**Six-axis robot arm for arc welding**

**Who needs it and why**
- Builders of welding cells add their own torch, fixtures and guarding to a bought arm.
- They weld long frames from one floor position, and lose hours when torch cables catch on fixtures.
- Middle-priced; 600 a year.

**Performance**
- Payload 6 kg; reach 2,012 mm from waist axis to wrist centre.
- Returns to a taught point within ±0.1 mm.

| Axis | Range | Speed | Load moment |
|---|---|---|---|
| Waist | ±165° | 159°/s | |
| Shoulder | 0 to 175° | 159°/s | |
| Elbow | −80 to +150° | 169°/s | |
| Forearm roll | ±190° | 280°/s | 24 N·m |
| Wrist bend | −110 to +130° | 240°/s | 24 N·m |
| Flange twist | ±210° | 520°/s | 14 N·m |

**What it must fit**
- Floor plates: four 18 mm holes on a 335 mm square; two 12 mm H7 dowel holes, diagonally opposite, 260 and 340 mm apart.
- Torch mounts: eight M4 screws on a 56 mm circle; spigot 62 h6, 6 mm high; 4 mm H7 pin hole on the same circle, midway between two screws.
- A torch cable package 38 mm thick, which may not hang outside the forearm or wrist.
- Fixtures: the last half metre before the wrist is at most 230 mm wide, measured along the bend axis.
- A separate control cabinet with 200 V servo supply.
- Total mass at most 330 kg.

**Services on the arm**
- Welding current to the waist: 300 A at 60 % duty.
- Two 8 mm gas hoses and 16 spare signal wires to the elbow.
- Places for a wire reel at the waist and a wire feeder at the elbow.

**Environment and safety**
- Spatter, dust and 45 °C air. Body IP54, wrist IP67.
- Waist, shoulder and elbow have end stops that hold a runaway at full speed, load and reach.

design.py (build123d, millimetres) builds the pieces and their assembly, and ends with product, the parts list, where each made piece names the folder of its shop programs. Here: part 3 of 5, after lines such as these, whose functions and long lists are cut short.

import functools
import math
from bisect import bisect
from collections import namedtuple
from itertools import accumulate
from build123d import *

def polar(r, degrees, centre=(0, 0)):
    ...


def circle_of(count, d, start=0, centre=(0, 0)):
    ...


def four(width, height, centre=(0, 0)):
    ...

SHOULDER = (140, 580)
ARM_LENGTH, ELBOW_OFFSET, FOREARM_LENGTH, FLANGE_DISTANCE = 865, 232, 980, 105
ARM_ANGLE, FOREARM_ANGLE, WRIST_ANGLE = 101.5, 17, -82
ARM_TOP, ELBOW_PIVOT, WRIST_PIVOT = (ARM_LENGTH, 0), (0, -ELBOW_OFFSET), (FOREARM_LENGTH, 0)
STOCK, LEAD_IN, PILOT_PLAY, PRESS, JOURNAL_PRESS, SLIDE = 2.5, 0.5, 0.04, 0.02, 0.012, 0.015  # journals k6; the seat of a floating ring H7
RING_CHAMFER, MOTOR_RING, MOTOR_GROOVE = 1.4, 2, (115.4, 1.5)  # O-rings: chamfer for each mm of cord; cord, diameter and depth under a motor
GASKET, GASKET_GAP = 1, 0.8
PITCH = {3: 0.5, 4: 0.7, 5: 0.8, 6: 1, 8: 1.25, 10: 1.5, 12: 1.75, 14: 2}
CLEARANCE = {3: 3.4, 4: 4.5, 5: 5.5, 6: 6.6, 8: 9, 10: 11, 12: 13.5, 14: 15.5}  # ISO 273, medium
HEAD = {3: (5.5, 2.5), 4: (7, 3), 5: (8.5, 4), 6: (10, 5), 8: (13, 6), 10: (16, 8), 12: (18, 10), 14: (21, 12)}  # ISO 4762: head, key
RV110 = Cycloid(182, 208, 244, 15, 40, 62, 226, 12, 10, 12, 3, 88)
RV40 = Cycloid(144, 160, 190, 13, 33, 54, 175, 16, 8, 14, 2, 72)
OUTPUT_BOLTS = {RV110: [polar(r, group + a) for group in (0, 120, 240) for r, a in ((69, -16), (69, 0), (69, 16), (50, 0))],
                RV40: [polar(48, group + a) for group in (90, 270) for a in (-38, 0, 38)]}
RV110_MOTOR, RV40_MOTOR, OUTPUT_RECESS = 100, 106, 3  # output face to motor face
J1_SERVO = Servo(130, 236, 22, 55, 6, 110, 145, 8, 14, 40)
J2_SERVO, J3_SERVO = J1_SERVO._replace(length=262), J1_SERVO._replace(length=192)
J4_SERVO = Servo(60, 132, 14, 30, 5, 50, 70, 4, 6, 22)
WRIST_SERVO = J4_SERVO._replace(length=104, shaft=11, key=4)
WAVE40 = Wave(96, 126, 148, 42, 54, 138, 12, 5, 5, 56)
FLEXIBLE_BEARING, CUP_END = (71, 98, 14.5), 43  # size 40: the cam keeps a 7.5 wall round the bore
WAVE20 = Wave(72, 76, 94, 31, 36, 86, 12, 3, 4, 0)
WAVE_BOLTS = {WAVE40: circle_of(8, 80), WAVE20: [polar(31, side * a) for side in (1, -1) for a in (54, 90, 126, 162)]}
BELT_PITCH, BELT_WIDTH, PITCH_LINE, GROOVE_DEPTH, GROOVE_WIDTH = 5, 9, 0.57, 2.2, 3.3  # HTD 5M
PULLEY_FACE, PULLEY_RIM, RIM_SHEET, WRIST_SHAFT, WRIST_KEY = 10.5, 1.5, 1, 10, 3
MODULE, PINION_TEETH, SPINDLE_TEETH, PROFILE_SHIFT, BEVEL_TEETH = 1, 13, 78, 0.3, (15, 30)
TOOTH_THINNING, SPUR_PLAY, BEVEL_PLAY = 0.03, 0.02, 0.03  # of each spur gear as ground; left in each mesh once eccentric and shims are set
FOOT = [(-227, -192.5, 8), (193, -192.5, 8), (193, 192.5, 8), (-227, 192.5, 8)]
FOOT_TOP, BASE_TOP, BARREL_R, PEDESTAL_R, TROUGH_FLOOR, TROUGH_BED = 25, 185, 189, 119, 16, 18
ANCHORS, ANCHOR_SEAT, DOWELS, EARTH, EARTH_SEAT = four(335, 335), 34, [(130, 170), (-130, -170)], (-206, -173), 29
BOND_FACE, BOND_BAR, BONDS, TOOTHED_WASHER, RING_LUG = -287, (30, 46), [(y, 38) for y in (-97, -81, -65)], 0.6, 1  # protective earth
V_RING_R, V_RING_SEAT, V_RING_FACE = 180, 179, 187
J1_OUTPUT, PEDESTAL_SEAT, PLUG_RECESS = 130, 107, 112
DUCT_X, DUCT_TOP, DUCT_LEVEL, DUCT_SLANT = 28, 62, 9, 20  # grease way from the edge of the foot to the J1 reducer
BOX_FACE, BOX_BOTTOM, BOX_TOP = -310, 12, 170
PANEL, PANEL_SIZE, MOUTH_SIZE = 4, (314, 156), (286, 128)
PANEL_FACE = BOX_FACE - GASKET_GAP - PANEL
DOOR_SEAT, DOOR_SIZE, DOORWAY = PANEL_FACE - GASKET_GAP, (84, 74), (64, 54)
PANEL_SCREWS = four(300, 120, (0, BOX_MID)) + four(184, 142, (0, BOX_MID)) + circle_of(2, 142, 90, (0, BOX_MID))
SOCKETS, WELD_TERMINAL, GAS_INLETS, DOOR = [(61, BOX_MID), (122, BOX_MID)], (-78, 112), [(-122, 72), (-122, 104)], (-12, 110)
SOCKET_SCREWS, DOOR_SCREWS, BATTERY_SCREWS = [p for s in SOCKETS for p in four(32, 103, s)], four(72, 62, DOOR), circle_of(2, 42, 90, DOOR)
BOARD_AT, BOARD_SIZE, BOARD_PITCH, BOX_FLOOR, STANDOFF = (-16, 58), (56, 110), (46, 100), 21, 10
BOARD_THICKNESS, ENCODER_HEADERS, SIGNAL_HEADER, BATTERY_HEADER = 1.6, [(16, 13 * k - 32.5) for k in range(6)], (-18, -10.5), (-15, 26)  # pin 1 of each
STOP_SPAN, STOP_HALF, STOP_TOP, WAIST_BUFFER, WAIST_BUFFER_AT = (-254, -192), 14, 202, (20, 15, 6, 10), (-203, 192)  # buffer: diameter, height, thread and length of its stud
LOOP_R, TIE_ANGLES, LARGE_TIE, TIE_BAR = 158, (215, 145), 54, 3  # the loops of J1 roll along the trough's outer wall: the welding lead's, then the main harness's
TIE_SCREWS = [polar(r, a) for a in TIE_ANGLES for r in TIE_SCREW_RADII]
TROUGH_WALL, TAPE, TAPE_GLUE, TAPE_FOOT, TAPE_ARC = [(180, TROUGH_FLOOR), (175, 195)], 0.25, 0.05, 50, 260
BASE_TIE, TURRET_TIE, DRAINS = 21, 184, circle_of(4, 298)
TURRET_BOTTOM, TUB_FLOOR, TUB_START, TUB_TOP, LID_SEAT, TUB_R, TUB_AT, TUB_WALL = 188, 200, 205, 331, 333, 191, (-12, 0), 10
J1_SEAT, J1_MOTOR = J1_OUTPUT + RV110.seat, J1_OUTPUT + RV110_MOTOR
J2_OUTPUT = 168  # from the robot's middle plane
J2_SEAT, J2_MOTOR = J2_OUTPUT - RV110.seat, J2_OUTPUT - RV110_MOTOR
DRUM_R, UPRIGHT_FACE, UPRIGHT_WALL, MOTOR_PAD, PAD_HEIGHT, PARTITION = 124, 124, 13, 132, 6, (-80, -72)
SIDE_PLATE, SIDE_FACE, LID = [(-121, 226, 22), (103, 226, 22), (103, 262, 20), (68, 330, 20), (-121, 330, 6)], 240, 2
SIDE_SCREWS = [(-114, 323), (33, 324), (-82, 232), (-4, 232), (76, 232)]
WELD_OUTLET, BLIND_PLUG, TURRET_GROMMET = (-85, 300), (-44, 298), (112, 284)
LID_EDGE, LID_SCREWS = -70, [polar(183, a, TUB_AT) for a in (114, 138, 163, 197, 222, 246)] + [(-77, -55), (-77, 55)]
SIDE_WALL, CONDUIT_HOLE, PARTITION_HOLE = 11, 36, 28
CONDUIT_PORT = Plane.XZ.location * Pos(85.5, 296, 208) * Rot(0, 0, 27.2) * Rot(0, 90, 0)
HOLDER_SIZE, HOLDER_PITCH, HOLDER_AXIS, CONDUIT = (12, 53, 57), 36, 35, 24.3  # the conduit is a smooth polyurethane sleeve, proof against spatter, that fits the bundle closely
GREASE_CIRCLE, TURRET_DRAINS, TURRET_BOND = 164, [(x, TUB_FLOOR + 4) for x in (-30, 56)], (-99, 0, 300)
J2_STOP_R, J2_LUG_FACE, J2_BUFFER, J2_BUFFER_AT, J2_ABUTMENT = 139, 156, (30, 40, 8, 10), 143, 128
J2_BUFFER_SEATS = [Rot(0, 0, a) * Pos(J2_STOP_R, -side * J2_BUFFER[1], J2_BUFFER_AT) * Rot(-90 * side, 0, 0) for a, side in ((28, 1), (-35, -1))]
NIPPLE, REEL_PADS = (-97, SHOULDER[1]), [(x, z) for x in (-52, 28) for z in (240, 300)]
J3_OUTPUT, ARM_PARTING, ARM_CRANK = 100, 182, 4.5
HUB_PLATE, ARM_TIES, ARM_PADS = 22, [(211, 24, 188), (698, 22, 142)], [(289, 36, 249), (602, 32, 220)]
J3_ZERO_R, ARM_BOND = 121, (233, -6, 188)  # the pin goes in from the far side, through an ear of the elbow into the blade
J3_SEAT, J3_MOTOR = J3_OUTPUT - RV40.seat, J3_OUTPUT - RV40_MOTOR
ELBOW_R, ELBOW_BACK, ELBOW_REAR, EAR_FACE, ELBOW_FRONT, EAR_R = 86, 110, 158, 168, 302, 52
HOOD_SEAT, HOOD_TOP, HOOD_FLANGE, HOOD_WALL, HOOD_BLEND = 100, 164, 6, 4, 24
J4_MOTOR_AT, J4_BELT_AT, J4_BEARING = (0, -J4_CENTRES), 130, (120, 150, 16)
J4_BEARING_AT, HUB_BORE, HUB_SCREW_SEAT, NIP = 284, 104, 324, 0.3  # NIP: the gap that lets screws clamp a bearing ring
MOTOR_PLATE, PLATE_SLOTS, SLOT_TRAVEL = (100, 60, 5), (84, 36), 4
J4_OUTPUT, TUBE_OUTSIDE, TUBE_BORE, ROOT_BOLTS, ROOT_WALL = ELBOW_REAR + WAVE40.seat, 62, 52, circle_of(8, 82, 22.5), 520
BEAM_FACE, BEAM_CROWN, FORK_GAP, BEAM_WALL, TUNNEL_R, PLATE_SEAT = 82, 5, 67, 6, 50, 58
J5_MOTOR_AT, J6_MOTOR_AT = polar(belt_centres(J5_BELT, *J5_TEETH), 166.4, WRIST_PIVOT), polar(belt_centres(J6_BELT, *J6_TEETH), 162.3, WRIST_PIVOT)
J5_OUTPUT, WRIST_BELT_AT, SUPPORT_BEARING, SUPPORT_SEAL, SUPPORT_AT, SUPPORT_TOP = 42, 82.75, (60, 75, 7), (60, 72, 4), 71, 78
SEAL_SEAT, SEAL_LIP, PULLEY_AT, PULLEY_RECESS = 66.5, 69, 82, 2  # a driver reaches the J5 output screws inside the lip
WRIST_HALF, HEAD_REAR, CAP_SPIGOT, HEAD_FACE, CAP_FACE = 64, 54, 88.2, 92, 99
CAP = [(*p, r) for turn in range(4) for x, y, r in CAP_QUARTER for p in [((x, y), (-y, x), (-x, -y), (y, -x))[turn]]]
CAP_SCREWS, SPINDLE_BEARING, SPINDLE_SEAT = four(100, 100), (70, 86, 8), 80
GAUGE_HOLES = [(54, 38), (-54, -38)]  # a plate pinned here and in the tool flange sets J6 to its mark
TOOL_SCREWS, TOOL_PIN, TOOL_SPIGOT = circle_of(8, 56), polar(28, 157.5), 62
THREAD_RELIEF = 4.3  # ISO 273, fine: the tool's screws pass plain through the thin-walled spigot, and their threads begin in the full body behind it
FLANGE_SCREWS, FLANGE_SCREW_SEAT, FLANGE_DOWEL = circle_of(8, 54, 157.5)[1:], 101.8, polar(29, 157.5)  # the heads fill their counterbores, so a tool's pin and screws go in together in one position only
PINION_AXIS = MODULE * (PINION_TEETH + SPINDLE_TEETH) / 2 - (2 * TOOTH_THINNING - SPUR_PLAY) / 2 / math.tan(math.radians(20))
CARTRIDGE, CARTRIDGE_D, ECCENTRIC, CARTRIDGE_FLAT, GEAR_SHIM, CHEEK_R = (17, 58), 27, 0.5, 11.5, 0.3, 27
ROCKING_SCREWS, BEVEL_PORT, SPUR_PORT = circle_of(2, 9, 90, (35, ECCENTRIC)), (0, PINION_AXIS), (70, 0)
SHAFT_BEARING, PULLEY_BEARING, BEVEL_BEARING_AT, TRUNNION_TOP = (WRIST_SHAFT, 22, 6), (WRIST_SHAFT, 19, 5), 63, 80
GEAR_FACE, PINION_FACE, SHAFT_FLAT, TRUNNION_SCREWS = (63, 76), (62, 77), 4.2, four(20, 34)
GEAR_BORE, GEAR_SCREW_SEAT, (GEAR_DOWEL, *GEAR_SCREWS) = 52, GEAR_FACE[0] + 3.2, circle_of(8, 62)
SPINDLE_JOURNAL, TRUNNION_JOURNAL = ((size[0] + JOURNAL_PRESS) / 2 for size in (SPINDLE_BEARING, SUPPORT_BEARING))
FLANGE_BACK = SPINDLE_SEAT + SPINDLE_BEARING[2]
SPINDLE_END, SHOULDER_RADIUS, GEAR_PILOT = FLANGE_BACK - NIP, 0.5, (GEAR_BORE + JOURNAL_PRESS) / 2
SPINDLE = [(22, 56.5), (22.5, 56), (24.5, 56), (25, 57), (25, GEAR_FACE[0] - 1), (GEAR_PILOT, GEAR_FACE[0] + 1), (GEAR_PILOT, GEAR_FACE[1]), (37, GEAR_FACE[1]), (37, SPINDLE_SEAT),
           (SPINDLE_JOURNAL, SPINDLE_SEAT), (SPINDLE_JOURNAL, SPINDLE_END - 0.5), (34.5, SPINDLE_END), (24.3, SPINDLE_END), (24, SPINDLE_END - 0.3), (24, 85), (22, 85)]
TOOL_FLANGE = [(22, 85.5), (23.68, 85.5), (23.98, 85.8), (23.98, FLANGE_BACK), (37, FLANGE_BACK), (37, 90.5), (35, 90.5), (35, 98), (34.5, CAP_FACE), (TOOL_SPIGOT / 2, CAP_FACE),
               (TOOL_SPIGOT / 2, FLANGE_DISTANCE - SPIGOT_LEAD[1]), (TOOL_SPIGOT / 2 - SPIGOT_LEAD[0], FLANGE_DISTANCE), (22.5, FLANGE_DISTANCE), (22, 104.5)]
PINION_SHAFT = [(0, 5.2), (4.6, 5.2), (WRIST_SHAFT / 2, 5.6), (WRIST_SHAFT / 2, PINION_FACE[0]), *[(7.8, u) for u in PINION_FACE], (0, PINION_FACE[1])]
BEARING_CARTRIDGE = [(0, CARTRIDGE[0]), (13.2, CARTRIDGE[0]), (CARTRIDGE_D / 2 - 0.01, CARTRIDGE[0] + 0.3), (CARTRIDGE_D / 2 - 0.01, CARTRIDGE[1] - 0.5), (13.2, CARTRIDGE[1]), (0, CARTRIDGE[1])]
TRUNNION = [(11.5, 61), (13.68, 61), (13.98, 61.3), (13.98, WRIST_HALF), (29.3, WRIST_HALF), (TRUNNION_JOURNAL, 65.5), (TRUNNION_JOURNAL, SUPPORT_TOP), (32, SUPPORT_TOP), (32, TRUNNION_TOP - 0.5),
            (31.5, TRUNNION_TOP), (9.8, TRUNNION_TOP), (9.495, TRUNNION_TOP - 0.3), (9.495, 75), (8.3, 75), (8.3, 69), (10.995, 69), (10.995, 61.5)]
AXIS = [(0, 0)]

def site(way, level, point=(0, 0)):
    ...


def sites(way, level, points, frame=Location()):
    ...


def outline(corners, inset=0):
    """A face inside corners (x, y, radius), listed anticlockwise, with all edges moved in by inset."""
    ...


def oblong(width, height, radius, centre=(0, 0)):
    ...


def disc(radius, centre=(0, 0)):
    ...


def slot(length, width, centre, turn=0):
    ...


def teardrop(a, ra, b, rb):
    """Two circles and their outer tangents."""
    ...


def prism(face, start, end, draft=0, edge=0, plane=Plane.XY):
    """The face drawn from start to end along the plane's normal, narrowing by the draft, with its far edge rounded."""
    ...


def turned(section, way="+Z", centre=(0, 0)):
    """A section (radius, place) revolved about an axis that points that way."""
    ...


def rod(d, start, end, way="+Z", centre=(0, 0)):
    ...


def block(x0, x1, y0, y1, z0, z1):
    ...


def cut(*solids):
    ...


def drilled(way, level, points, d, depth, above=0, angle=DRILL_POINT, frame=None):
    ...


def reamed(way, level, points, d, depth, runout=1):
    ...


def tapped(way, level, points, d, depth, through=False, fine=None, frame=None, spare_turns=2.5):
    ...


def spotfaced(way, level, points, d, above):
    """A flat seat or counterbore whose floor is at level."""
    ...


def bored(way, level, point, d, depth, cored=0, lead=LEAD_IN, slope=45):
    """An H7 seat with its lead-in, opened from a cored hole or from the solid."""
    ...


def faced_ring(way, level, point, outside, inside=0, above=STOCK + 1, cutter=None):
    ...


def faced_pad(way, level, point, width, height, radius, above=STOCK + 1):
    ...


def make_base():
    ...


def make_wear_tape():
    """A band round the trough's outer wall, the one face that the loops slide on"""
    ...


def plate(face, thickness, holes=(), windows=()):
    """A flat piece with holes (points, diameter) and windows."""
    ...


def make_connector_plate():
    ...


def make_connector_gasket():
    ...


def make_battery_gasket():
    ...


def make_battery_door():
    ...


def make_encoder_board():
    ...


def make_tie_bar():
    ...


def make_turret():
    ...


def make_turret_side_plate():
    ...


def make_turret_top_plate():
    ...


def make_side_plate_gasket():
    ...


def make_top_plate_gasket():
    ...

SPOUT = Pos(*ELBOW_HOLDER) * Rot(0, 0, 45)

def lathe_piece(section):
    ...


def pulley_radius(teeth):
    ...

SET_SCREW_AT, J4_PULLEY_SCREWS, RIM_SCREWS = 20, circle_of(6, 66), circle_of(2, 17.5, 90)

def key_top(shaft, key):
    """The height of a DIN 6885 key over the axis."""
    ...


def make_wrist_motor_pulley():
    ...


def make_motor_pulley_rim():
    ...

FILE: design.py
def make_wrist_cap():
    with BuildPart() as cap:
        add(prism(outline(CAP), CAP_SPIGOT, CAP_FACE))
        faced_ring("+Z", 97, (0, 0), 180, 109, above=2)
        bored("+Z", CAP_FACE, (0, 0), 73, 9, lead=0)
        bored("+Z", CAP_FACE, (0, 0), 78, 6, 73)
        drilled("+Z", 97, CAP_SCREWS + GAUGE_HOLES, CLEARANCE[4], 6)
        faced_ring("-Z", HEAD_FACE, (0, 0), 200, SPINDLE_BEARING[1] - 0.16, above=HEAD_FACE - CAP_SPIGOT)
        bored("-Z", CAP_SPIGOT, (0, 0), 81, 3, lead=0)
    return cap.part


def involute_gear(teeth, shift=0, backlash=TOOTH_THINNING, addendum=1, dedendum=1.25):
    """The section of a 20 degree spur gear, with a tooth on +X."""
    pitch, angle = MODULE * teeth / 2, math.radians(20)
    base, root, tip = pitch * math.cos(angle), pitch - MODULE * (dedendum - shift), pitch + MODULE * (addendum + shift)

    def half(r):
        roll = math.acos(min(base / r, 1))
        return math.degrees((MODULE * (math.pi / 2 + 2 * shift * math.tan(angle)) - backlash) / (2 * pitch) + math.tan(angle) - angle - math.tan(roll) + roll)

    radii, edges = [root + (tip - root) * k / 8 for k in range(9)], []
    for a in (k * 360 / teeth for k in range(teeth)):
        up, down = [Vector(polar(r, a - half(r))) for r in radii], [Vector(polar(r, a + half(r))) for r in reversed(radii)]
        edges += [Edge.make_spline(up), Edge.make_three_point_arc(up[-1], polar(tip, a), down[0]), Edge.make_spline(down),
                  Edge.make_three_point_arc(down[-1], polar(root, a + 180 / teeth), polar(root, a + 360 / teeth - half(root)))]
    return Face(Wire(edges))


def tooth_gaps(teeth, shift, start, end):
    return rod(MODULE * teeth + 6, start, end) - prism(involute_gear(teeth, shift, addendum=1.05), start, end)


def round_shoulder(part, radius, place):
    fillet([e for e in part.edges().filter_by(GeomType.CIRCLE) if math.dist((e.radius, e.arc_center.Z), (radius, place)) < 0.001], SHOULDER_RADIUS)


def make_spindle():
    with BuildPart() as spindle:
        add(lathe_piece(SPINDLE))
        round_shoulder(spindle, SPINDLE_JOURNAL, SPINDLE_SEAT)
        round_shoulder(spindle, GEAR_PILOT, GEAR_FACE[1])
        tapped("-Z", GEAR_FACE[1], GEAR_SCREWS, 3, 7.5)
        reamed("-Z", GEAR_FACE[1], [GEAR_DOWEL], 4, 5)
        tapped("+Z", SPINDLE_END, FLANGE_SCREWS, 3, 8)
        reamed("+Z", SPINDLE_END, [FLANGE_DOWEL], 4, 5)
    return spindle.part


def make_tool_flange():
    with BuildPart() as flange:
        add(lathe_piece(TOOL_FLANGE))
        spotfaced("+Z", CAP_FACE, TOOL_SCREWS, THREAD_RELIEF, FLANGE_DISTANCE - CAP_FACE)
        tapped("+Z", CAP_FACE, TOOL_SCREWS, 4, 8, spare_turns=2)
        reamed("+Z", FLANGE_DISTANCE, [TOOL_PIN], 4, 6)
        spotfaced("+Z", FLANGE_SCREW_SEAT, FLANGE_SCREWS, 6, FLANGE_DISTANCE - FLANGE_SCREW_SEAT)
        drilled("+Z", FLANGE_SCREW_SEAT, FLANGE_SCREWS, CLEARANCE[3], 14.5)
        reamed("-Z", FLANGE_BACK, [FLANGE_DOWEL], 4, 5.5, 0.2)
    return flange.part


def make_bearing_cartridge():
    (rear, front), shaft, (_, outside, width) = CARTRIDGE, (0, -ECCENTRIC), SHAFT_BEARING
    with BuildPart() as cartridge:
        add(lathe_piece(BEARING_CARTRIDGE))
        faced_pad("-X", -CARTRIDGE_FLAT, (0, ROCKING_SCREWS[0][0]), 28, 10, 4, above=2.5)
        bored("+Z", front, shaft, outside - 0.01, 2 * width, lead=0.3)  # seats 22 M6
        drilled("+Z", front - 2 * width, [shaft], 18, 24)
        bored("-Z", rear, shaft, outside - 0.01, width, lead=0.3)
    return cartridge.part


def make_trunnion():
    with BuildPart() as trunnion:
        add(lathe_piece(TRUNNION))
        spotfaced("+Z", 72.5, TRUNNION_SCREWS, 7.5, 8)
        drilled("+Z", 72.5, TRUNNION_SCREWS, CLEARANCE[4], 9)
    return trunnion.part


def hexagon(across, start, end):
    return prism(Face(Wire.make_polygon(circle_of(6, across / math.cos(math.pi / 6)))), start, end)


@functools.cache
def make_cap_screw(d, length):
    head, key = HEAD[d]
    with BuildPart() as screw:
        add(turned([(0, -length), (d / 2 - 0.4, -length), (d / 2, 0.4 - length), (d / 2, 0), (head / 2, 0), (head / 2, 0.9 * d), (head / 2 - 0.1 * d, d), (0, d)]))
        cut(hexagon(key, 0.45 * d, d))
    return screw.part


@functools.cache
def make_set_screw(d, length):
    with BuildPart() as screw:
        add(rod(d, -length, 0))
        cut(hexagon(d / 2, -0.4 * length, 0))
    return screw.part


@functools.cache
def make_button_screw(d, length):
    with BuildPart() as screw:
        with BuildSketch(Plane.XZ):
            with BuildLine():
                rest = Polyline((0.38 * d, 0.55 * d), (0, 0.55 * d), (0, -length), (d / 2 - 0.4, -length), (d / 2, 0.4 - length), (d / 2, 0), (0.95 * d, 0), (0.95 * d, 0.08 * d))
                RadiusArc(rest @ 0, rest @ 1, 1.1 * d)
            make_face()
        revolve(axis=Axis.Z)
        cut(hexagon(HEAD[d][1] - 0.5, 0.2 * d, d))
    return screw.part


def make_ring(bore, outside, width):
    return lathe_piece([(bore / 2, 0), (outside / 2, 0), (outside / 2, width), (bore / 2, width)])


BALL_TRACK, BALL_PLAY = 0.32, 0.03  # where the two rings of a ball bearing part, as a share of its section


def make_inner_ring(bore, outside, width):
    track = bore + BALL_TRACK * (outside - bore)
    with BuildPart() as ring:
        add(make_ring(bore, track, width))
        with Locations((0, 0, width / 2)):
            Torus(track / 2, (outside - bore) / 10)
    return ring.part


def make_outer_ring(bore, outside, width):
    track = bore + BALL_TRACK * (outside - bore)
    with BuildPart() as ring:
        add(make_ring(track + 2 * BALL_PLAY, outside, width))
        with Locations((0, 0, width / 2)):
            Torus(track / 2, (outside - bore) / 10 + BALL_PLAY, mode=Mode.SUBTRACT)
    return ring.part


def make_roller_ring(side, bore, outside, width):
    """A ring of a crossed roller bearing, chamfered on its seat."""
    seat, way = (bore / 2, 1) if side == "inner" else (outside / 2, -1)
    track = (bore + outside) / 4 - 0.015 * way
    return lathe_piece([(seat, 0.6), (seat + 0.6 * way, 0), (track, 0), (track, width), (seat + 0.6 * way, width), (seat, width - 0.6)][::way])


def make_v_ring():
    """As fitted: it is stretched onto its seat from a free bore of 315."""
    return lathe_piece([(V_RING_R + r, z) for r, z in ((-0.5, 0), (6.2, 0), (6.2, 2), (3.5, 4.6), (1.5, 4.8), (6.4, 7.5), (6, 8.4), (-0.5, 5.8))])


def make_lip_seal(bore, outside, width):
    a, b, wall = bore / 2, outside / 2 + 0.12, (outside - bore) / 7  # DIN 3760 oversize
    return lathe_piece([(a, 0), (b, 0), (b, width), (b - wall, width), (b - wall, wall), (a + wall, wall), (a + wall, 0.8 * width), (a, 0.8 * width)])


def make_sealing_cap():
    return lathe_piece([(0, -1.2), (17.5, -1.2), (17.5, 0), (16.15, 0), (16.15, 5), (14.9, 5), (14.9, 0.3), (0, 0.3)])


def make_o_ring(bore, cord):
    with BuildPart() as seal:
        Torus((bore + cord) / 2, cord / 2)
    return seal.part


def servo_bays(m):
    """Where rotor, brake and encoder start and end."""
    body = m.length - m.cap
    return (0.2 * m.frame, body - 0.46 * m.frame), (body - 0.32 * m.frame, body - 0.06 * m.frame), (body + 2, m.length - 5)


def servo_sockets(m):
    """Mouth and way out of the power socket and of the encoder socket."""
    if m is WRIST_SERVO:
        return [((0, y, m.length + 3), (0, 0, 1)) for y in (-9, 9)]
    return [((x * m.frame, 0.62 * m.frame, z), (0, 1, 0)) for x, z in ((0.1, m.length - m.cap - 0.22 * m.frame), (0.1 if m is J3_SERVO else -0.14, m.length - m.cap / 2))]


def make_servo_stator(m):
    half, body, (pack, brake, encoder) = m.frame / 2, m.length - m.cap, servo_bays(m)
    with BuildPart() as stator:
        extrude(oblong(m.frame, m.frame, 0.07 * m.frame), body)
        groove = m.circle / math.sqrt(8) - HEAD[m.screw][0] / 2 - 1.5
        cut(*[prism(oblong(60, 60, m.screw, p), m.flange, body) for p in four(2 * groove + 60, 2 * groove + 60)])
        add([prism(disc(0.33 * m.frame), body, m.length, 0, 0.05 * m.frame), rod(m.pilot - PILOT_PLAY, -0.4 * m.flange, 0)])
        for z in (m.flange + 0.1 * m.frame, brake[0] - 3):  # joints of the end shields
            cut(block(-half, half, -half, half, z, z + 1) - block(0.6 - half, half - 0.6, 0.6 - half, half - 0.6, z, z + 1))
        if m.frame > 100:  # flutes of the frame, and the heads of its tie screws
            cut(*[Rot(0, 0, a) * block(half - 1.5, half, y - 3, y + 3, m.flange + 0.1 * m.frame + 4, brake[0] - 6) for a in range(0, 360, 90) for y in (-27, -9, 9, 27)])
            add([Pos(*p, body) * (rod(8.5, 0, 5) - hexagon(4, 2, 5)) for p in four(m.frame - 16, 0.5 * m.frame)])
        for (x, y, z), _ in servo_sockets(m):
            add(block(-4.5, 4.5, y - 6, y + 6, z - 4, z) if m is WRIST_SERVO else rod(max(0.18 * m.frame, 14), 0.24 * m.frame, y, "+Y", (x, z)))
        cut(rod(0.54 * m.frame + 1, pack[0] - 0.1, pack[1] + 0.1), rod(0.66 * m.frame, *brake), rod(0.5 * m.frame, *encoder), rod(m.shaft + 0.06, -10, m.length - 5))
        cut(*[rod(CLEARANCE[m.screw], 0, m.flange, centre=p) for p in circle_of(4, m.circle, 45)])
    return stator.part


def make_servo_rotor(m):
    with BuildPart() as rotor:
        add([rod(m.shaft - 0.02, -m.stub, m.length - 7), rod(0.54 * m.frame, *servo_bays(m)[0])])
        add(block(0, key_top(m.shaft, m.key), 0.01 - m.key / 2, m.key / 2 - 0.01, 2 - m.stub, -0.25 * m.stub))
        if m.frame > 100:
            cut(rod(6, -m.stub, 18 - m.stub))
    return rotor.part


def make_servo_brake(m):
    a, b = servo_bays(m)[1]
    bore, r, coil = m.shaft / 2 + 0.5, 0.33 * m.frame, a + 0.6 * (b - a)
    return lathe_piece([(bore, a), (r, a), (r, coil), (0.8 * r, coil), (0.8 * r, coil + 2), (r, coil + 2), (r, b), (bore, b)])


def make_servo_encoder(m):
    a, b = servo_bays(m)[2]
    bore, r = m.shaft / 2 + 0.5, 0.25 * m.frame
    return lathe_piece([(bore, a), (r, a), (r, a + 4), (0.85 * r, a + 4), (0.85 * r, b), (bore, b)])


def cycloid_bay(r):
    return 26, r.length - 16


def cycloid_posts(r):
    return circle_of(r.cranks, 0.62 * r.output, 180 + 180 / r.cranks)


def cycloid_cranks(r):
    return circle_of(r.cranks, r.crank_circle, 180)


INPUT_GEAR_R, CRANK_D = 13.5, 22


def make_cycloid_case(r):
    bore, body, flange, (a, b) = r.output / 2 + 1, (r.body - PILOT_PLAY) / 2, r.flange / 2, cycloid_bay(r)
    with BuildPart() as case:
        add(turned([(bore, 4), (body, 4), (body, r.front), (flange, r.front), (flange, r.seat), (body, r.seat), (body, r.seat + 6), (body - 2.4, r.seat + 6), (body - 2.4, r.seat + 10),
                    (body, r.seat + 10), (body, r.length - 1), (body - 1, r.length), (bore, r.length), (bore, b), (bore - 8, b), (bore - 8, a), (bore, a)]))
        cut(*[rod(CLEARANCE[r.screw], 0, r.length, centre=p) for p in circle_of(r.count, r.circle, 180 / r.count)])
    return case.part


def make_cycloid_carrier(r):
    rim, (a, b) = r.output / 2, cycloid_bay(r)
    with BuildPart() as carrier:
        add(turned([(21, 0), (rim - 0.5, 0), (rim - 0.02, 0.5), (rim - 0.02, 3.9), (rim - 9.03, 3.9), (rim - 9.03, 13.95), (rim - 13.03, 13.95), (rim - 13.03, a - 0.5), (21, a - 0.5)]))
        add([*(rod(0.16 * r.output, a - 1, b + 1, centre=p) for p in cycloid_posts(r)),
             turned([(21, b + 0.5), (rim - 13.03, b + 0.5), (rim - 13.03, b + 12.05), (rim - 9, b + 12.05), (rim - 9, r.length - 1), (21, r.length - 1)])])
        for p in cycloid_cranks(r):
            cut(rod(r.crank_circle - 2 * INPUT_GEAR_R + 2, 0, 13, centre=p), rod(CRANK_D, 12, r.length, centre=p))
        cut(*[rod(r.bolt, 0, 22, centre=p) for p in OUTPUT_BOLTS[r]])
    return carrier.part


def make_cycloid_disc(r):
    a, b = cycloid_bay(r)
    return plate(disc(r.output / 2 - 7.5), (b - a) / 2 - 0.3, [(circle_of(39, r.output - 13), 0.04 * r.output), (AXIS, 42), (cycloid_posts(r), 0.16 * r.output + 4), (cycloid_cranks(r), CRANK_D)])


def make_cycloid_crank(r):
    gear = r.crank_circle / 2 - INPUT_GEAR_R - 0.1
    return lathe_piece([(0, 5), (gear, 5), (gear, 12), (CRANK_D / 2, 12), (CRANK_D / 2, r.length - 2), (0, r.length - 2)])


def make_input_gear(reach):
    m = J1_SERVO
    with BuildPart() as gear:
        add(turned([(m.shaft / 2, -8), (19, -8), (19, -m.stub - 6), (INPUT_GEAR_R, -m.stub - 12), (INPUT_GEAR_R, 4 - reach), (5.5, 4 - reach), (5.5, -m.stub - 10), (3.3, -m.stub - 10), (3.3, -m.stub), (m.shaft / 2, -m.stub)]))
        cut(block(0, key_top(m.shaft, m.key) + 0.2, -m.key / 2, m.key / 2, -m.stub, 0))
    return gear.part


def make_wave_case(w):
    body = (w.body - PILOT_PLAY) / 2
    inside = {WAVE40: [(36.03, 54), (36.03, CUP_END + 1), (51.3, CUP_END + 1), (51.3, 15), (48.03, 15), (48.03, 12.1), (53, 12.1), (53, 6.9), (48.03, 6.9), (48.03, 3.5)],
              WAVE20: [(8.03, 36), (8.03, 27.1), (26, 27.1), (26, 11.1), (35.03, 11.1), (35.03, 3.5)]}[w]
    with BuildPart() as case:
        add(turned([(body - 0.5, 3.5), (body, 4), (body, w.seat), (w.flange / 2, w.seat), (w.flange / 2, w.length), *inside]))
        cut(*[rod(CLEARANCE[w.screw], w.seat, w.length, centre=p) for p in circle_of(w.count, w.circle, 15)])
    return case.part


def make_wave_output(w):
    with BuildPart() as output:
        add(turned({WAVE40: [(27.6, 2), (32, 2), (32, 0), (47.5, 0), (47.98, 0.5), (47.98, 7), (52.9, 7), (52.9, 12), (47.98, 12), (47.98, 15), (33, 15), (33, 16),
                             (50.8, 16), (50.8, CUP_END), (49.03, CUP_END), (49.03, 17), (27.6, 17)],
                    WAVE20: [(0, 0), (35.5, 0), (35.98, 0.5), (35.98, 3.4), (35, 3.4), (35, 11), (25.5, 11), (25.5, 27), (24.5, 27), (24.5, 11), (0, 11)]}[w]))
        cut(*[rod(w.bolt, 0, 2.5 * w.bolt, centre=p) for p in WAVE_BOLTS[w]])
    return output.part


J4_INPUT_END, PULLEY_SHOULDER, PULLEY_WASHER_AT = 60, PULLEY_AT - RIM_SHEET, PULLEY_AT + PULLEY_FACE + PULLEY_RIM - PULLEY_RECESS
SHAFT_END, SHAFT_R, END_WASHER = PULLEY_WASHER_AT - NIP, WRIST_SHAFT / 2 - 0.005, (4.3, 14, 1.2)


def make_j4_wave_generator():
    bore, cam, start = WAVE40.bore / 2, FLEXIBLE_BEARING[0] / 2, CUP_END - FLEXIBLE_BEARING[2]
    with BuildPart() as shaft:
        add(turned([(bore, 17.1), (32.5, 17.1), (32.5, start), (cam, start), (cam, CUP_END), (36, CUP_END), (36, J4_INPUT_END), (29.48, J4_INPUT_END), (29.48, J4_INPUT_END + 3), (bore, J4_INPUT_END + 3)]))
        cut(*[rod(3, J4_INPUT_END - 10, J4_INPUT_END, centre=p) for p in J4_PULLEY_SCREWS])
    return shaft.part


def make_small_key():
    top = key_top(WRIST_SHAFT, WRIST_KEY)
    return block(top - WRIST_KEY, top, -WRIST_KEY / 2, WRIST_KEY / 2, -10.5, -0.5)


def keyed_end(end):
    cut(Pos(0, 0, end) * make_small_key(), rod(4, end - 10, end))


def make_j5_wave_generator():
    nose, end = PULLEY_SHOULDER - J5_OUTPUT, SHAFT_END - J5_OUTPUT
    with BuildPart() as shaft:
        add(turned([(0, 11.1), (8, 11.1), (8, 18), (24.3, 18), (24.3, 27), (8, 27), (8, nose), (SHAFT_R, nose), (SHAFT_R, end), (0, end)]))
        keyed_end(end)
    return shaft.part


def bevel_gear(teeth, mate, back):
    """A straight bevel gear on +Z with its apex at the origin; back continues its section from the heel to the axis."""
    cone, distance, width = math.atan2(teeth, mate), MODULE * math.hypot(teeth, mate) / 2, 5
    toe, virtual, angle = 1 - width / distance, MODULE * teeth / 2 / math.cos(cone), math.radians(20)

    def heel(rise):
        return distance * math.sin(cone) + rise * math.cos(cone), distance * math.cos(cone) - rise * math.sin(cone)

    def flank(rise, side):
        roll = math.acos(min(virtual * math.cos(angle) / (virtual + rise), 1))
        half = (MODULE * math.pi / 2 - BEVEL_PLAY / 2) / (2 * virtual) + math.tan(angle) - angle - math.tan(roll) + roll
        ray = Vector(*polar(heel(rise)[0], math.degrees(side * half / math.cos(cone))), heel(rise)[1])
        return ray * (distance / (ray.X * math.sin(cone) + ray.Z * math.cos(cone)))

    def tooth_section(scale):
        up, down = ([flank(MODULE * h, side) * scale for h in (-1.5, -1, -0.5, -0.25, 0, 0.3, 0.6, 0.95)][::-side] for side in (-1, 1))
        return Wire([Edge.make_spline(up), Edge.make_line(up[-1], down[0]), Edge.make_spline(down), Edge.make_line(down[-1], up[0])])

    tooth, (r, z) = Solid.make_loft([tooth_section(toe), tooth_section(1)], ruled=True), heel(-1.25 * MODULE)
    with BuildPart() as gear:
        add(turned([(0, 0.98 * toe * z), (0.98 * toe * r, 0.98 * toe * z), (1.01 * r, 1.01 * z), *back]))
        with PolarLocations(0, teeth, 180 / teeth * (teeth > mate)):
            add(tooth)
    return gear.part


def make_bevel_pinion():
    seat, end = BEVEL_BEARING_AT - GEAR_SHIM - PINION_AXIS, SHAFT_END - PINION_AXIS
    with BuildPart() as pinion:
        add(bevel_gear(*BEVEL_TEETH, [(6.25, 16.2), (6.25, seat), (SHAFT_R, seat), (SHAFT_R, end), (0, end)]))
        keyed_end(end)
    return pinion.part


def make_bevel_wheel():
    with BuildPart() as wheel:
        add(bevel_gear(*reversed(BEVEL_TEETH), [(13, 11.5), (9, 11.5), (9, 16), (6.25, 16), (6.25, CARTRIDGE[0]), (0, CARTRIDGE[0])]))
        add(rod(15, 5, 8))
        cut(rod(WRIST_SHAFT - PRESS, 0, 20) - block(SHAFT_FLAT + 0.02, 6, -6, 6, 0, 14.5))
    return wheel.part


def make_pinion_shaft():
    end = PINION_SHAFT[0][1]
    with BuildPart() as shaft:
        add(lathe_piece(PINION_SHAFT))
        round_shoulder(shaft, WRIST_SHAFT / 2, PINION_FACE[0])
        cut(tooth_gaps(PINION_TEETH, PROFILE_SHIFT, *PINION_FACE), block(SHAFT_FLAT, 6, -6, 6, end, 15), rod(4, end, end + 9))
    return shaft.part


def make_spur_wheel():
    bore, tip, (rear, front) = GEAR_BORE / 2, MODULE * (SPINDLE_TEETH / 2 + 1 - PROFILE_SHIFT), GEAR_FACE
    with BuildPart() as wheel:
        add(lathe_piece([(bore, rear), (tip, rear), (tip, front), (bore + 0.8, front), (bore, front - 0.8)]))
        cut(tooth_gaps(SPINDLE_TEETH, -PROFILE_SHIFT, rear, front))
        cut(prism(slot(5, 4, GEAR_DOWEL), rear, front))  # the bore centres the wheel, and the dowel in its radial slot only drives it
        with Locations(*sites("-Z", rear, GEAR_SCREWS)):
            CounterBoreHole(CLEARANCE[3] / 2, 3, GEAR_SCREW_SEAT - rear)
    return wheel.part


def make_pinion_collar():
    length = PINION_FACE[0] - CARTRIDGE[1]
    return lathe_piece([(5.05, 0), (6.5, 0), (6.5, length), (5.55, length), (5.05, length - SHOULDER_RADIUS)])


def make_belt(teeth, motor, driven):
    small, large = (pulley_radius(t) for t in teeth)
    return plate(teardrop(driven, large + 1.7, motor, small + 1.7), BELT_WIDTH, windows=[teardrop(driven, large, motor, small)])


def make_heavy_socket():
    with BuildPart() as socket:
        add(plate(oblong(43, 117, 5), 4, [(four(32, 103), CLEARANCE[4])]))
        add([prism(oblong(43, 93, 5), 4, 27), prism(oblong(34, 84, 3), -14, 33)])
        for side in (1, -1):
            lever = outline([(22, 12, 5), (40, 8, 5), (66, 38, 4), (58, 47, 4), (44, 33, 6), (28, 44, 4), (20, 34, 5)])
            half = [prism(lever, x, x + 2, plane=Plane.YZ) for x in (-23.5, 21.5)] + [rod(7, -22, 22, "+X", (59.5, 40)), rod(8, -26, 26, "+X", (31, 18))]
            add([Rot(0, 0, 90 - 90 * side) * s for s in half])
        cut(*[rod(2.6, 26, 33, centre=(x, y)) for x in (-9, -3, 3, 9) for y in range(-36, 37, 8)])
    return socket.part


def make_weld_socket(tongue):
    with BuildPart() as socket:
        add([hexagon(36, 0, 8), rod(24, -16, 20), rod(16, -26, 0)])
        add(block(-3, 3, -11, 11, 20, 46) - rod(10.5, -4, 4, "+X", (0, 35))) if tongue else cut(rod(13, -4, 20))
    return socket.part


def make_gas_fitting():
    with BuildPart() as fitting:
        add([hexagon(17, 0, 9), rod(14, -19, 20), rod(15, 21, 23), rod(11, 20, 21)])
        cut(rod(5, -19, 23), rod(8, 6, 23))
    return fitting.part


def make_thin_nut(d, across, height):
    with BuildPart() as nut:
        add(hexagon(across, 0, height))
        cut(rod(d, 0, height))
    return nut.part


def make_spare_socket():
    with BuildPart() as socket:
        add([hexagon(25, 0, 5), rod(20, -9, 0), rod(23, 5, 22)])
        cut(rod(18, 10, 22))
    return socket.part


def make_grease_nipple():
    with BuildPart() as nipple:
        add([hexagon(9, 0, 5), turned([(0, -7), (3, -7), (3, 5), (2.2, 8), (3.25, 10), (2.2, 13), (0, 13)])])
    return nipple.part


def make_grommet(bore, hole, wall):
    a, b = bore / 2, hole / 2
    return lathe_piece([(a, -wall - 2), (b + 1.5, -wall - 2), (b + 1.5, -wall), (b, -wall), (b, 0), (b + 3, 0), (b + 2.5, 2.5), (a, 2.5)])


def make_stud_buffer(d, height, stud, length):
    return lathe_piece([(0, -length), (stud / 2, -length), (stud / 2, 0), (d / 2, 0), (d / 2, height - 2), (d / 2 - 2, height), (0, height)])


def holder_block(inset=0):
    length, width, height = HOLDER_SIZE
    face = outline([(-width / 2, -6, 3), (width / 2, -6, 3), (width / 2 - 2, height, 17), (2 - width / 2, height, 17)], inset)
    return prism(face, -length / 2, length / 2, plane=Plane.YZ) - block(-length, length, -width, width, -20, 0)


def make_holder_seal():
    with BuildPart() as strip:
        add(holder_block(-4.2))
        cut(holder_block())
    return strip.part


def make_conduit_holder():
    length, _, height = HOLDER_SIZE
    with BuildPart() as holder:
        add(holder_block())
        cut(rod(CONDUIT, -length, length, "+X", (0, HOLDER_AXIS)))
        for p in circle_of(2, HOLDER_PITCH, 90):
            cut(rod(CLEARANCE[4], 0, height, centre=p), rod(7.6, 12, height, centre=p))
    return holder.part


def make_battery_pack():
    with BuildPart() as pack:
        add(plate(oblong(14, 50, 3), 2, [(circle_of(2, 42, 90), CLEARANCE[3])]))
        add(prism(oblong(56, 33, 3), 0, 18, 0, 2))
    return pack.part


def make_standoff():
    with BuildPart() as post:
        add([hexagon(5.5, 0, STANDOFF), rod(3, -PANEL, 0)])
        cut(rod(3, 3, STANDOFF))
    return post.part


WORLD, SIDE = Location(), Plane.XZ.location
ARM = SIDE * Pos(*SHOULDER) * Rot(0, 0, ARM_ANGLE)
FORE = ARM * Pos(*ARM_TOP) * Rot(0, 0, FOREARM_ANGLE - ARM_ANGLE) * Pos(0, ELBOW_OFFSET)
WRIST = FORE * Pos(*WRIST_PIVOT) * Rot(0, 0, WRIST_ANGLE)
J4_AXIS, J6_AXIS = FORE * site("+X", 0), WRIST * site("+X", 0)
PINION = WRIST * site("+X", 0, (0, PINION_AXIS)) * Rot(0, 0, -90)
PINION_BEARINGS = [PINION * Pos(0, 0, u) for u in (CARTRIDGE[0], CARTRIDGE[1] - 12, CARTRIDGE[1] - 6)]  # a matched pair takes the tooth force
J4_GEAR, J5_GEAR = FORE * site("-X", J4_OUTPUT), FORE * site("-Z", -J5_OUTPUT, WRIST_PIVOT)
Motor = namedtuple("Motor", "servo on place name grams amps brake")
MOTORS = {"J1": Motor(J1_SERVO, "turret", Pos(0, 0, J1_MOTOR), "3 kW 9.55 N m", 12500, 11, 16),
          "J2": Motor(J2_SERVO, "turret", site("+Y", -J2_MOTOR, SHOULDER), "3.8 kW 12.1 N m", 14500, 13.5, 16),
          "J3": Motor(J3_SERVO, "elbow", FORE * site("-Z", J3_MOTOR, ELBOW_PIVOT) * Rot(0, 0, -90), "1.5 kW 4.77 N m", 8500, 6, 12),
          "J4": Motor(J4_SERVO, "elbow", FORE * site("+X", EAR_FACE + MOTOR_PLATE[2], J4_MOTOR_AT) * Rot(0, 0, 180), "400 W 1.27 N m", 1700, 2.4, 1.3),
          "J5": Motor(WRIST_SERVO, "forearm", FORE * site("+Z", -PLATE_SEAT, J5_MOTOR_AT), "200 W 0.64 N m", 1300, 1.5, 1.3),
          "J6": Motor(WRIST_SERVO, "forearm", FORE * site("-Z", PLATE_SEAT, J6_MOTOR_AT), "200 W 0.64 N m", 1300, 1.5, 1.3)}
Reducer = namedtuple("Reducer", "size case_on case carrier_on carrier reach ratio name grams")
REDUCERS = {"J1": Reducer(RV110, "turret", Pos(0, 0, J1_OUTPUT), "base", Pos(0, 0, J1_OUTPUT), RV110_MOTOR, 111, "RV-110E, 1078 N m", 17400),
            "J2": Reducer(RV110, "turret", site("+Y", -J2_OUTPUT, SHOULDER), "lower arm", ARM * site("-Z", J2_OUTPUT), RV110_MOTOR, 111, "RV-110E, 1078 N m", 17400),
            "J3": Reducer(RV40, "elbow", FORE * site("-Z", J3_OUTPUT, ELBOW_PIVOT), "lower arm", ARM * site("-Z", J3_OUTPUT, ARM_TOP), RV40_MOTOR, 105, "RV-40E, 412 N m", 9300)}
MOTOR_PULLEYS = {axis: MOTORS[axis].place * Pos(0, 0, -reach) for axis, reach in
                 (("J4", EAR_FACE + MOTOR_PLATE[2] - J4_BELT_AT + 1), ("J5", PULLEY_AT + PULLEY_FACE - PLATE_SEAT), ("J6", PULLEY_AT + PULLEY_FACE - PLATE_SEAT))}
SIDE_COVER, SIDE_PANEL = FORE * Pos(0, 0, GASKET_GAP), SIDE * Pos(0, 0, SIDE_FACE + GASKET_GAP)
UPPER_HOLDER = SIDE_COVER * SPOUT * Pos(0, 0, HOOD_SEAT)
BOARD = site("+X", PANEL_FACE + PANEL + STANDOFF, BOARD_AT) * Rot(0, 0, -90)
BOND_SEATS = {"base": sites("-X", BOND_FACE, BONDS), "turret": [Pos(TURRET_BOND)], "lower arm": [ARM * Pos(ARM_BOND)]}
SQUEEZE = (GASKET - GASKET_GAP) / 2

# ---- Parts list
BLUE, BLACK = "#1f56f0 paint", "#383834 paint"
IRON, CAST_ALU, BAR_ALU, SHEET, GEAR_STEEL, NBR = "ductile iron", "aluminium A356", "aluminium 6061-T6", "mild steel S235", "case-hardening steel 16MnCr5", "rubber NBR"
PIECES, BODIES, COPIES = {}, {"base": []}, {}


def made(folder, material, finish):
    return {"folder": folder, "material": material, "finish": finish}


def bought(name, finish, material, grams, threads=()):
    return {"bought": name, "finish": finish, "material": material, "grams": round(grams, 1), "threads": list(threads)}


def threads(d, start, end, points=AXIS, male=False, pitch=None):
    return [{"male": male, "d": d, "pitch": pitch or PITCH[d], "from": [*p, start], "to": [*p, end]} for p in points]


def fit(name, body, entry, shape, *places):
    """Copies of a piece at these places; they are entered in the parts list and on their body."""
    PIECES[name] = entry
    for _ in places:
        copies = COPIES.setdefault(name, [])
        copies.append(f"{name}-{len(copies) + 1}")
        BODIES.setdefault(body, []).append(copies[-1])
    return [place * shape for place in places]


def screws(name, body, d, length, places, finish="blackened steel"):
    return fit(name, body, {"bought": f"ISO4762 M{d}x{length}", "finish": finish}, make_cap_screw(d, length), *places)


def button_screws(name, body, d, length, places):
    return fit(name, body, {"bought": f"ISO7380 M{d}x{length}", "finish": "blackened steel"}, make_button_screw(d, length), *places)


def set_screws(name, body, d, length, places):
    return fit(name, body, {"bought": f"ISO4026 M{d}x{length}"}, make_set_screw(d, length), *places)


def grease_plugs(name, body, places, d=10):
    return fit(name, body, bought(f"taper plug DIN 906 M{d}x1, with thread sealant", "zinc steel", "steel", 0.035 * d * d, threads(d, 0, -8, male=True, pitch=1)), make_set_screw(d, 8), *places)


def stud_buffers(name, body, size, places):
    d, height, stud, length = size
    entry = bought(f"polyurethane stop buffer {d} x {height}, 95 Shore A, with a steel stud M{stud} x {length}", "blue plastic", "TPE", 0.001 * d * d * height + stud, threads(stud, 0, -length, male=True))
    return fit(name, body, entry, make_stud_buffer(*size), *places)


def steel_rings(name, body, what, size, *places, finish="steel"):
    shape = make_ring(*size)
    return fit(name, body, bought(what.format("{:g} x {:g} x {:g}".format(*size)), finish, "steel", max(0.00785 * shape.volume, 0.1)), shape, *places)


def o_ring(name, body, bore, cord, place):
    return fit(name, body, {"bought": f"ORING {bore}x{cord}"}, make_o_ring(bore, cord), place)


def motor_part(axis, part):
    m = MOTORS[axis]
    make, finish, share = {"stator": (make_servo_stator, "#222222 paint", 0.63), "rotor": (make_servo_rotor, "steel", 0.27),
                           "brake": (make_servo_brake, "zinc steel", 0.08), "encoder": (make_servo_encoder, "grey plastic", 0.02)}[part]
    sealed = "shaft oil seal, " if axis in REDUCERS else ""  # the motor's face closes the reducer's grease room
    name = f"AC servo motor {m.servo.frame} flange 200 V {m.name} 3000 rpm, with {sealed}24 V brake {m.brake} N m and multi-turn absolute encoder"
    tapped_end = threads(6, -m.servo.stub, 18 - m.servo.stub) if part == "rotor" and axis in REDUCERS else []
    return fit(f"{axis} motor {part}", f"{axis} rotor" if part == "rotor" else m.on, bought(name, finish, "steel", share * m.grams, tapped_end), make(m.servo), m.place)


def reducer_part(axis, part):
    r = REDUCERS[axis]
    size, (a, b) = r.size, cycloid_bay(r.size)
    body, share, make, places = {
        "case": (r.case_on, 0.37, lambda: make_cycloid_case(size), [r.case]),
        "main bearing": (r.case_on, 0.045, lambda: make_ring(size.output - 26, size.output + 2, 12), sites("+Z", a - 12, AXIS, r.case) + sites("+Z", b, AXIS, r.case)),
        "lip seal": (r.case_on, 0.005, lambda: make_lip_seal(size.output - 18, size.output + 2, 7), [r.case * Pos(0, 0, 5)]),
        "carrier": (r.carrier_on, 0.33, lambda: make_cycloid_carrier(size), [r.carrier]),
        "cycloid disc": (r.carrier_on, 0.06, lambda: make_cycloid_disc(size), [r.carrier * Pos(0, 0, z) for z in (a, (a + b) / 2)]),
        "crankshaft": (r.carrier_on, 0.02, lambda: make_cycloid_crank(size), sites("+Z", 0, cycloid_cranks(size), r.carrier)),
        "input gear": (f"{axis} rotor", 0.03, lambda: make_input_gear(r.reach), [MOTORS[axis].place])}[part]
    entry = bought(f"two-stage cycloidal reducer {r.name}, ratio {r.ratio}:1, with angular-contact main bearings", "black rubber" if part == "lip seal" else "steel", NBR if part == "lip seal" else "steel",
                   share * r.grams, threads(size.bolt, 0, 22, OUTPUT_BOLTS[size]) if part == "carrier" else [])
    return fit(f"{axis} reducer {part}", body, entry, make(), *places)


def bearing_ring(name, side, body, number, size, grams, *places):
    entry = bought(f"sealed ball bearing {number}, {size[0]} x {size[1]} x {size[2]}", "steel", "bearing steel 100Cr6", grams * (0.3 if side == "inner" else 0.7))
    return fit(f"{name} {side} ring", body, entry, (make_inner_ring if side == "inner" else make_outer_ring)(*size), *places)


def roller_ring(name, side, body, number, size, grams, place):
    entry = bought(f"sealed preloaded crossed roller bearing {number}, {size[0]} x {size[1]} x {size[2]}", "steel", "bearing steel 100Cr6", grams / 2)
    return fit(f"{name} {side} ring", body, entry, make_roller_ring(side, *size), place)


def lip_seal(name, body, size, place):
    return fit(name, body, bought("radial shaft seal NBR {} x {} x {}".format(*size), "black rubber", NBR, 8), make_lip_seal(*size), place)


J4_WAVE = "large-bore strain wave reducer unit size 40, short cup, ratio 50:1, rated 96 N m, peak 281 N m, 56 bore, with crossed roller bearing"
J5_WAVE = "high-torque strain wave reducer unit size 20, ratio 50:1, rated 33 N m, peak 73 N m, with crossed roller bearing"
SPURS = "spur gear of a matched pair, module 1, {} teeth, case-hardened, teeth ground to ISO 1328 grade 5"
BEVELS = "straight bevel gear, module 1, {} teeth, case-hardened and lapped"
HOLDER = bought("split holder for a 25 mm sleeved bundle, two screws", "black plastic", "PA6", 24)
GAS_FITTING = bought("push-in bulkhead fitting for 8 mm hose, M14x1", "brass", "brass", 28, threads(14, 0, -19, male=True, pitch=1))
GAS_NUT = bought("lock nut M14x1", "brass", "brass", 4, threads(14, 0, 4, pitch=1))
WELD_THREAD = threads(24, 0, -16, male=True, pitch=1.5)
WELD_NUT = bought("lock nut M24x1.5", "brass", "brass", 18, threads(24, 0, 6, pitch=1.5))
SLIDE_TAPE = f"self-adhesive nylon slide tape {TAPE} thick, greased"
SMALL_KEY = bought("parallel key DIN 6885 B 3 x 3 x 10", "steel", "steel", 0.7)
SPACER, SHIM, LOCK_WASHER = "ground spacer sleeve {}", "shim ring {}, chosen from 0.1 to 0.5", "serrated lock washer DIN 6798 A {}"

if __name__ == "__main__":
    heavy_socket, gas_fitting, holder, tie_bar, motor_pulley, motor_rim = make_heavy_socket(), make_gas_fitting(), make_conduit_holder(), make_tie_bar(), make_wrist_motor_pulley(), make_motor_pulley_rim()
    assembly = Compound(children=[
        *fit("Base", "base", made("base", IRON, BLUE), make_base(), WORLD),  # Base
        *fit("Waist seal", "base", bought("V-ring NBR, type L, size 350", "black rubber", NBR, 45), make_v_ring(), Pos(0, 0, V_RING_SEAT)),  # Waist seal
        *fit("Wear tape", "base", bought(SLIDE_TAPE, "white plastic", "PA6", 30), make_wear_tape(), WORLD),  # Wear tape
        *fit("Breather plug", "base", bought("sintered bronze breather plug M10x1", "brass", "sintered bronze", 3.5, threads(10, 0, -8, male=True, pitch=1)), make_set_screw(10, 8), *sites("+Z", TROUGH_FLOOR, DRAINS)),  # Breather plug
        *stud_buffers("Waist buffer", "base", WAIST_BUFFER, [site("+Y", STOP_HALF, WAIST_BUFFER_AT), site("-Y", -STOP_HALF, WAIST_BUFFER_AT)]),  # Waist buffer
        *steel_rings("Earth screw washer", "base", LOCK_WASHER, (6.4, 11, 0.7), Pos(*EARTH, EARTH_SEAT), finish="zinc steel"),  # Earth screw washer
        *screws("Earth screw", "base", 6, 12, sites("+Z", EARTH_SEAT + 0.7, [EARTH]), "zinc steel"),  # Earth screw
        *[washer for body, seats in BOND_SEATS.items() for washer in steel_rings("Earth stud washer", body, LOCK_WASHER, (5.3, 10, TOOTHED_WASHER), *seats, finish="zinc steel")],  # Earth stud washer
        *[stud for body, seats in BOND_SEATS.items() for stud in screws("Earth stud", body, 5, 10, [s * Pos(0, 0, TOOTHED_WASHER + RING_LUG) for s in seats], "zinc steel")],  # Earth stud
        *grease_plugs("Grease plug", "base", sites("-Z", PLUG_RECESS + 1, AXIS)),  # Grease plug
        *grease_plugs("Foot grease plug", "base", sites("+Y", FOOT[2][1], [(DUCT_X, DUCT_LEVEL)]), 8),  # Foot grease plug
        *fit("Connector gasket", "base", made("connector_gasket", NBR, "black rubber"), make_connector_gasket(), site("+X", BOX_FACE - GASKET_GAP - SQUEEZE)),  # Connector gasket
        *fit("Connector plate", "base", made("connector_plate", SHEET, "zinc steel"), make_connector_plate(), site("+X", PANEL_FACE)),  # Connector plate
        *screws("Connector plate screw", "base", 5, 12, sites("-X", PANEL_FACE, PANEL_SCREWS)),  # Connector plate screw
        *fit("Power socket", "base", bought("heavy-duty bulkhead socket size 16B, two latches, 40 crimp contacts 16 A 500 V", "#77776c paint", "aluminium", 330), heavy_socket, site("-X", PANEL_FACE, SOCKETS[0])),  # Power socket
        *fit("Signal socket", "base", bought("heavy-duty bulkhead socket size 16B, two latches, 40 crimp contacts 10 A 250 V", "#77776c paint", "aluminium", 310), heavy_socket, site("-X", PANEL_FACE, SOCKETS[1])),  # Signal socket
        *screws("Socket screw, thread lock", "base", 4, 8, sites("-X", PANEL_FACE - 4, SOCKET_SCREWS)),  # Socket screw, thread lock
        *fit("Welding terminal", "base", bought("insulated welding feed-through terminal 350 A, M24x1.5", "brass", "brass", 160, WELD_THREAD), make_weld_socket(True), site("-X", PANEL_FACE, WELD_TERMINAL)),  # Welding terminal
        *fit("Welding terminal nut", "base", WELD_NUT, make_thin_nut(24, 30, 6), site("+X", PANEL_FACE + PANEL, WELD_TERMINAL)),  # Welding terminal nut
        *fit("Gas inlet", "base", GAS_FITTING, gas_fitting, *sites("-X", PANEL_FACE, GAS_INLETS)),  # Gas inlet
        *fit("Gas inlet nut", "base", GAS_NUT, make_thin_nut(14, 17, 4), *sites("+X", PANEL_FACE + PANEL, GAS_INLETS)),  # Gas inlet nut
        *fit("Battery gasket", "base", made("battery_gasket", NBR, "black rubber"), make_battery_gasket(), site("+X", DOOR_SEAT - SQUEEZE)),  # Battery gasket
        *fit("Battery door", "base", made("battery_door", SHEET, "zinc steel"), make_battery_door(), site("+X", DOOR_SEAT - PANEL)),  # Battery door
        *screws("Battery door screw", "base", 4, 10, sites("-X", DOOR_SEAT - PANEL, DOOR_SCREWS)),  # Battery door screw
        *fit("Encoder battery", "base", bought("encoder backup battery pack 3.6 V, two primary ER14505 in a holder, with fuse and leads", "black plastic", "ABS", 55), make_battery_pack(), site("+X", DOOR_SEAT, DOOR)),  # Encoder battery
        *screws("Battery screw", "base", 3, 6, sites("+X", DOOR_SEAT + 2, BATTERY_SCREWS)),  # Battery screw
        *fit("Board standoff", "base", bought("hexagon standoff M3 x 10, male and female", "brass", "brass", 2, threads(3, 0, -PANEL, male=True) + threads(3, STANDOFF, 3)), make_standoff(), *sites("+Z", -STANDOFF, four(*BOARD_PITCH), BOARD)),  # Board standoff
        *fit("Encoder board", "base", made("encoder_board", "FR4", "green"), make_encoder_board(), BOARD),  # Encoder board
        *screws("Board screw", "base", 3, 6, sites("+Z", BOARD_THICKNESS, four(*BOARD_PITCH), BOARD)),  # Board screw
        *fit("Tie bar", "base", made("tie_bar", SHEET, "zinc steel"), tie_bar, *[Rot(0, 0, a) * Pos(0, 0, BASE_TIE) for a in TIE_ANGLES]),  # Tie bar
        *screws("Base tie screw", "base", 5, 12, sites("+Z", BASE_TIE + TIE_BAR, TIE_SCREWS)),  # Base tie screw
        *reducer_part("J1", "case"),  # J1 reducer case
        *reducer_part("J1", "main bearing"),  # J1 reducer main bearing
        *reducer_part("J1", "lip seal"),  # J1 reducer lip seal
        *reducer_part("J1", "carrier"),  # J1 reducer carrier
        *reducer_part("J1", "cycloid disc"),  # J1 reducer cycloid disc
        *reducer_part("J1", "crankshaft"),  # J1 reducer crankshaft
        *reducer_part("J1", "input gear"),  # J1 reducer input gear
        *o_ring("J1 O-ring", REDUCERS["J1"].case_on, RV110.body - 5, 3, REDUCERS["J1"].case * Pos(0, 0, RV110.seat + 8)),  # J1 O-ring
        *o_ring("J1 motor O-ring", REDUCERS["J1"].case_on, J1_SERVO.pilot, MOTOR_RING, MOTORS["J1"].place * Pos(0, 0, -MOTOR_GROOVE[1] / 2)),  # J1 motor O-ring
        *screws("J1 case screw", REDUCERS["J1"].case_on, RV110.screw, 40, sites("-Z", RV110.front, circle_of(RV110.count, RV110.circle, 180 / RV110.count), REDUCERS["J1"].case)),  # J1 case screw
        *screws("J1 output screw", REDUCERS["J1"].carrier_on, RV110.bolt, 40, sites("-Z", PEDESTAL_SEAT - J1_OUTPUT, OUTPUT_BOLTS[RV110], REDUCERS["J1"].carrier)),  # J1 output screw
        *screws("J1 gear screw, thread lock", "J1 rotor", 6, 25, sites("-Z", -J1_SERVO.stub - 10, AXIS, MOTORS["J1"].place)),  # J1 gear screw, thread lock
        *motor_part("J1", "stator"),  # J1 motor stator
        *motor_part("J1", "rotor"),  # J1 motor rotor
        *motor_part("J1", "brake"),  # J1 motor brake
        *motor_part("J1", "encoder"),  # J1 motor encoder
        *screws("J1 flange screw", MOTORS["J1"].on, J1_SERVO.screw, 25, sites("+Z", J1_SERVO.flange, circle_of(4, J1_SERVO.circle, 45), MOTORS["J1"].place)),  # J1 flange screw
        *fit("Turret", "turret", made("turret", IRON, BLUE), make_turret(), WORLD),  # Turret
        *fit("Tie bar", "turret", made("tie_bar", SHEET, "zinc steel"), tie_bar, *[Rot(0, 0, a) * Pos(0, 0, TURRET_TIE - TIE_BAR) for a in TIE_ANGLES]),  # Tie bar
        *screws("Turret tie screw", "turret", 5, 12, sites("-Z", TURRET_TIE - TIE_BAR, TIE_SCREWS)),  # Turret tie screw
        *grease_plugs("J1 grease plug", "turret", sites("+Z", J1_MOTOR - PAD_HEIGHT, circle_of(2, GREASE_CIRCLE, 90))),  # J1 grease plug
        *grease_plugs("J2 grease plug", "turret", sites("+Y", -J2_MOTOR - PAD_HEIGHT, circle_of(2, GREASE_CIRCLE + 12, 90, SHOULDER))),  # J2 grease plug
        *fit("Grease nipple", "turret", bought("grease nipple DIN 71412 A M6", "zinc steel", "steel", 4, threads(6, 0, -7, male=True)), make_grease_nipple(), site("-X", SHOULDER[0] - DRUM_R, NIPPLE)),  # Grease nipple
        *fit("Top plate gasket", "turret", made("top_plate_gasket", NBR, "black rubber"), make_top_plate_gasket(), Pos(0, 0, LID_SEAT - SQUEEZE)),  # Top plate gasket
        *fit("Turret top plate", "turret", made("turret_top_plate", SHEET, BLACK), make_turret_top_plate(), Pos(0, 0, LID_SEAT + GASKET_GAP)),  # Turret top plate
        *screws("Top plate screw, thread lock", "turret", 5, 10, sites("+Z", LID_SEAT + GASKET_GAP + LID, LID_SCREWS)),  # Top plate screw, thread lock
        *fit("Side plate gasket", "turret", made("side_plate_gasket", NBR, "black rubber"), make_side_plate_gasket(), SIDE * Pos(0, 0, SIDE_FACE - SQUEEZE)),  # Side plate gasket
        *fit("Turret side plate", "turret", made("turret_side_plate", SHEET, BLACK), make_turret_side_plate(), SIDE_PANEL),  # Turret side plate
        *screws("Side plate screw, thread lock", "turret", 5, 10, sites("+Z", LID, SIDE_SCREWS, SIDE_PANEL), "zinc steel"),  # Side plate screw, thread lock
        *fit("Welding outlet", "turret", bought("insulated welding panel socket 350 A, M24x1.5", "white plastic", "brass", 120, WELD_THREAD), make_weld_socket(False), SIDE_PANEL * Pos(*WELD_OUTLET, LID)),  # Welding outlet
        *fit("Welding outlet nut", "turret", WELD_NUT, make_thin_nut(24, 30, 6), SIDE_PANEL * site("-Z", 0, WELD_OUTLET)),  # Welding outlet nut
        *fit("Blind grommet", "turret", bought("blind grommet for a 20 hole", "#45484e rubber", NBR, 4), make_grommet(0, 20, LID), SIDE_PANEL * Pos(*BLIND_PLUG, LID)),  # Blind grommet
        *fit("Turret grommet", "turret", bought("split multi-cable sealing grommet 18 x 28 x 8", "black rubber", NBR, 5), make_grommet(18, PARTITION_HOLE, 8), site("+X", PARTITION[1], TURRET_GROMMET)),  # Turret grommet
        *fit("Conduit grommet", "turret", bought("split sealing grommet for a 25 mm sleeved bundle, ribbed to grip it, for a 36 hole", "black rubber", NBR, 12), make_grommet(CONDUIT, CONDUIT_HOLE, SIDE_WALL), CONDUIT_PORT),  # Conduit grommet
        *stud_buffers("J2 buffer", "lower arm", J2_BUFFER, [ARM * seat for seat in J2_BUFFER_SEATS]),  # J2 buffer
        *reducer_part("J2", "case"),  # J2 reducer case
        *reducer_part("J2", "main bearing"),  # J2 reducer main bearing
        *reducer_part("J2", "lip seal"),  # J2 reducer lip seal
        *reducer_part("J2", "carrier"),  # J2 reducer carrier
        *reducer_part("J2", "cycloid disc"),  # J2 reducer cycloid disc
        *reducer_part("J2", "crankshaft"),  # J2 reducer crankshaft
        *reducer_part("J2", "input gear"),  # J2 reducer input gear
        *o_ring("J2 O-ring", REDUCERS["J2"].case_on, RV110.body - 5, 3, REDUCERS["J2"].case * Pos(0, 0, RV110.seat + 8)),  # J2 O-ring
        *o_ring("J2 motor O-ring", REDUCERS["J2"].case_on, J2_SERVO.pilot, MOTOR_RING, MOTORS["J2"].place * Pos(0, 0, -MOTOR_GROOVE[1] / 2)),  # J2 motor O-ring
        *screws("J2 case screw", REDUCERS["J2"].case_on, RV110.screw, 40, sites("-Z", RV110.front, circle_of(RV110.count, RV110.circle, 180 / RV110.count), REDUCERS["J2"].case)),  # J2 case screw
        *screws("J2 output screw", REDUCERS["J2"].carrier_on, RV110.bolt, 40, sites("-Z", -HUB_PLATE, OUTPUT_BOLTS[RV110], REDUCERS["J2"].carrier)),  # J2 output screw
        *screws("J2 gear screw, thread lock", "J2 rotor", 6, 25, sites("-Z", -J2_SERVO.stub - 10, AXIS, MOTORS["J2"].place)),  # J2 gear screw, thread lock
        *motor_part("J2", "stator"),  # J2 motor stator
        *motor_part("J2", "rotor"),  # J2 motor rotor
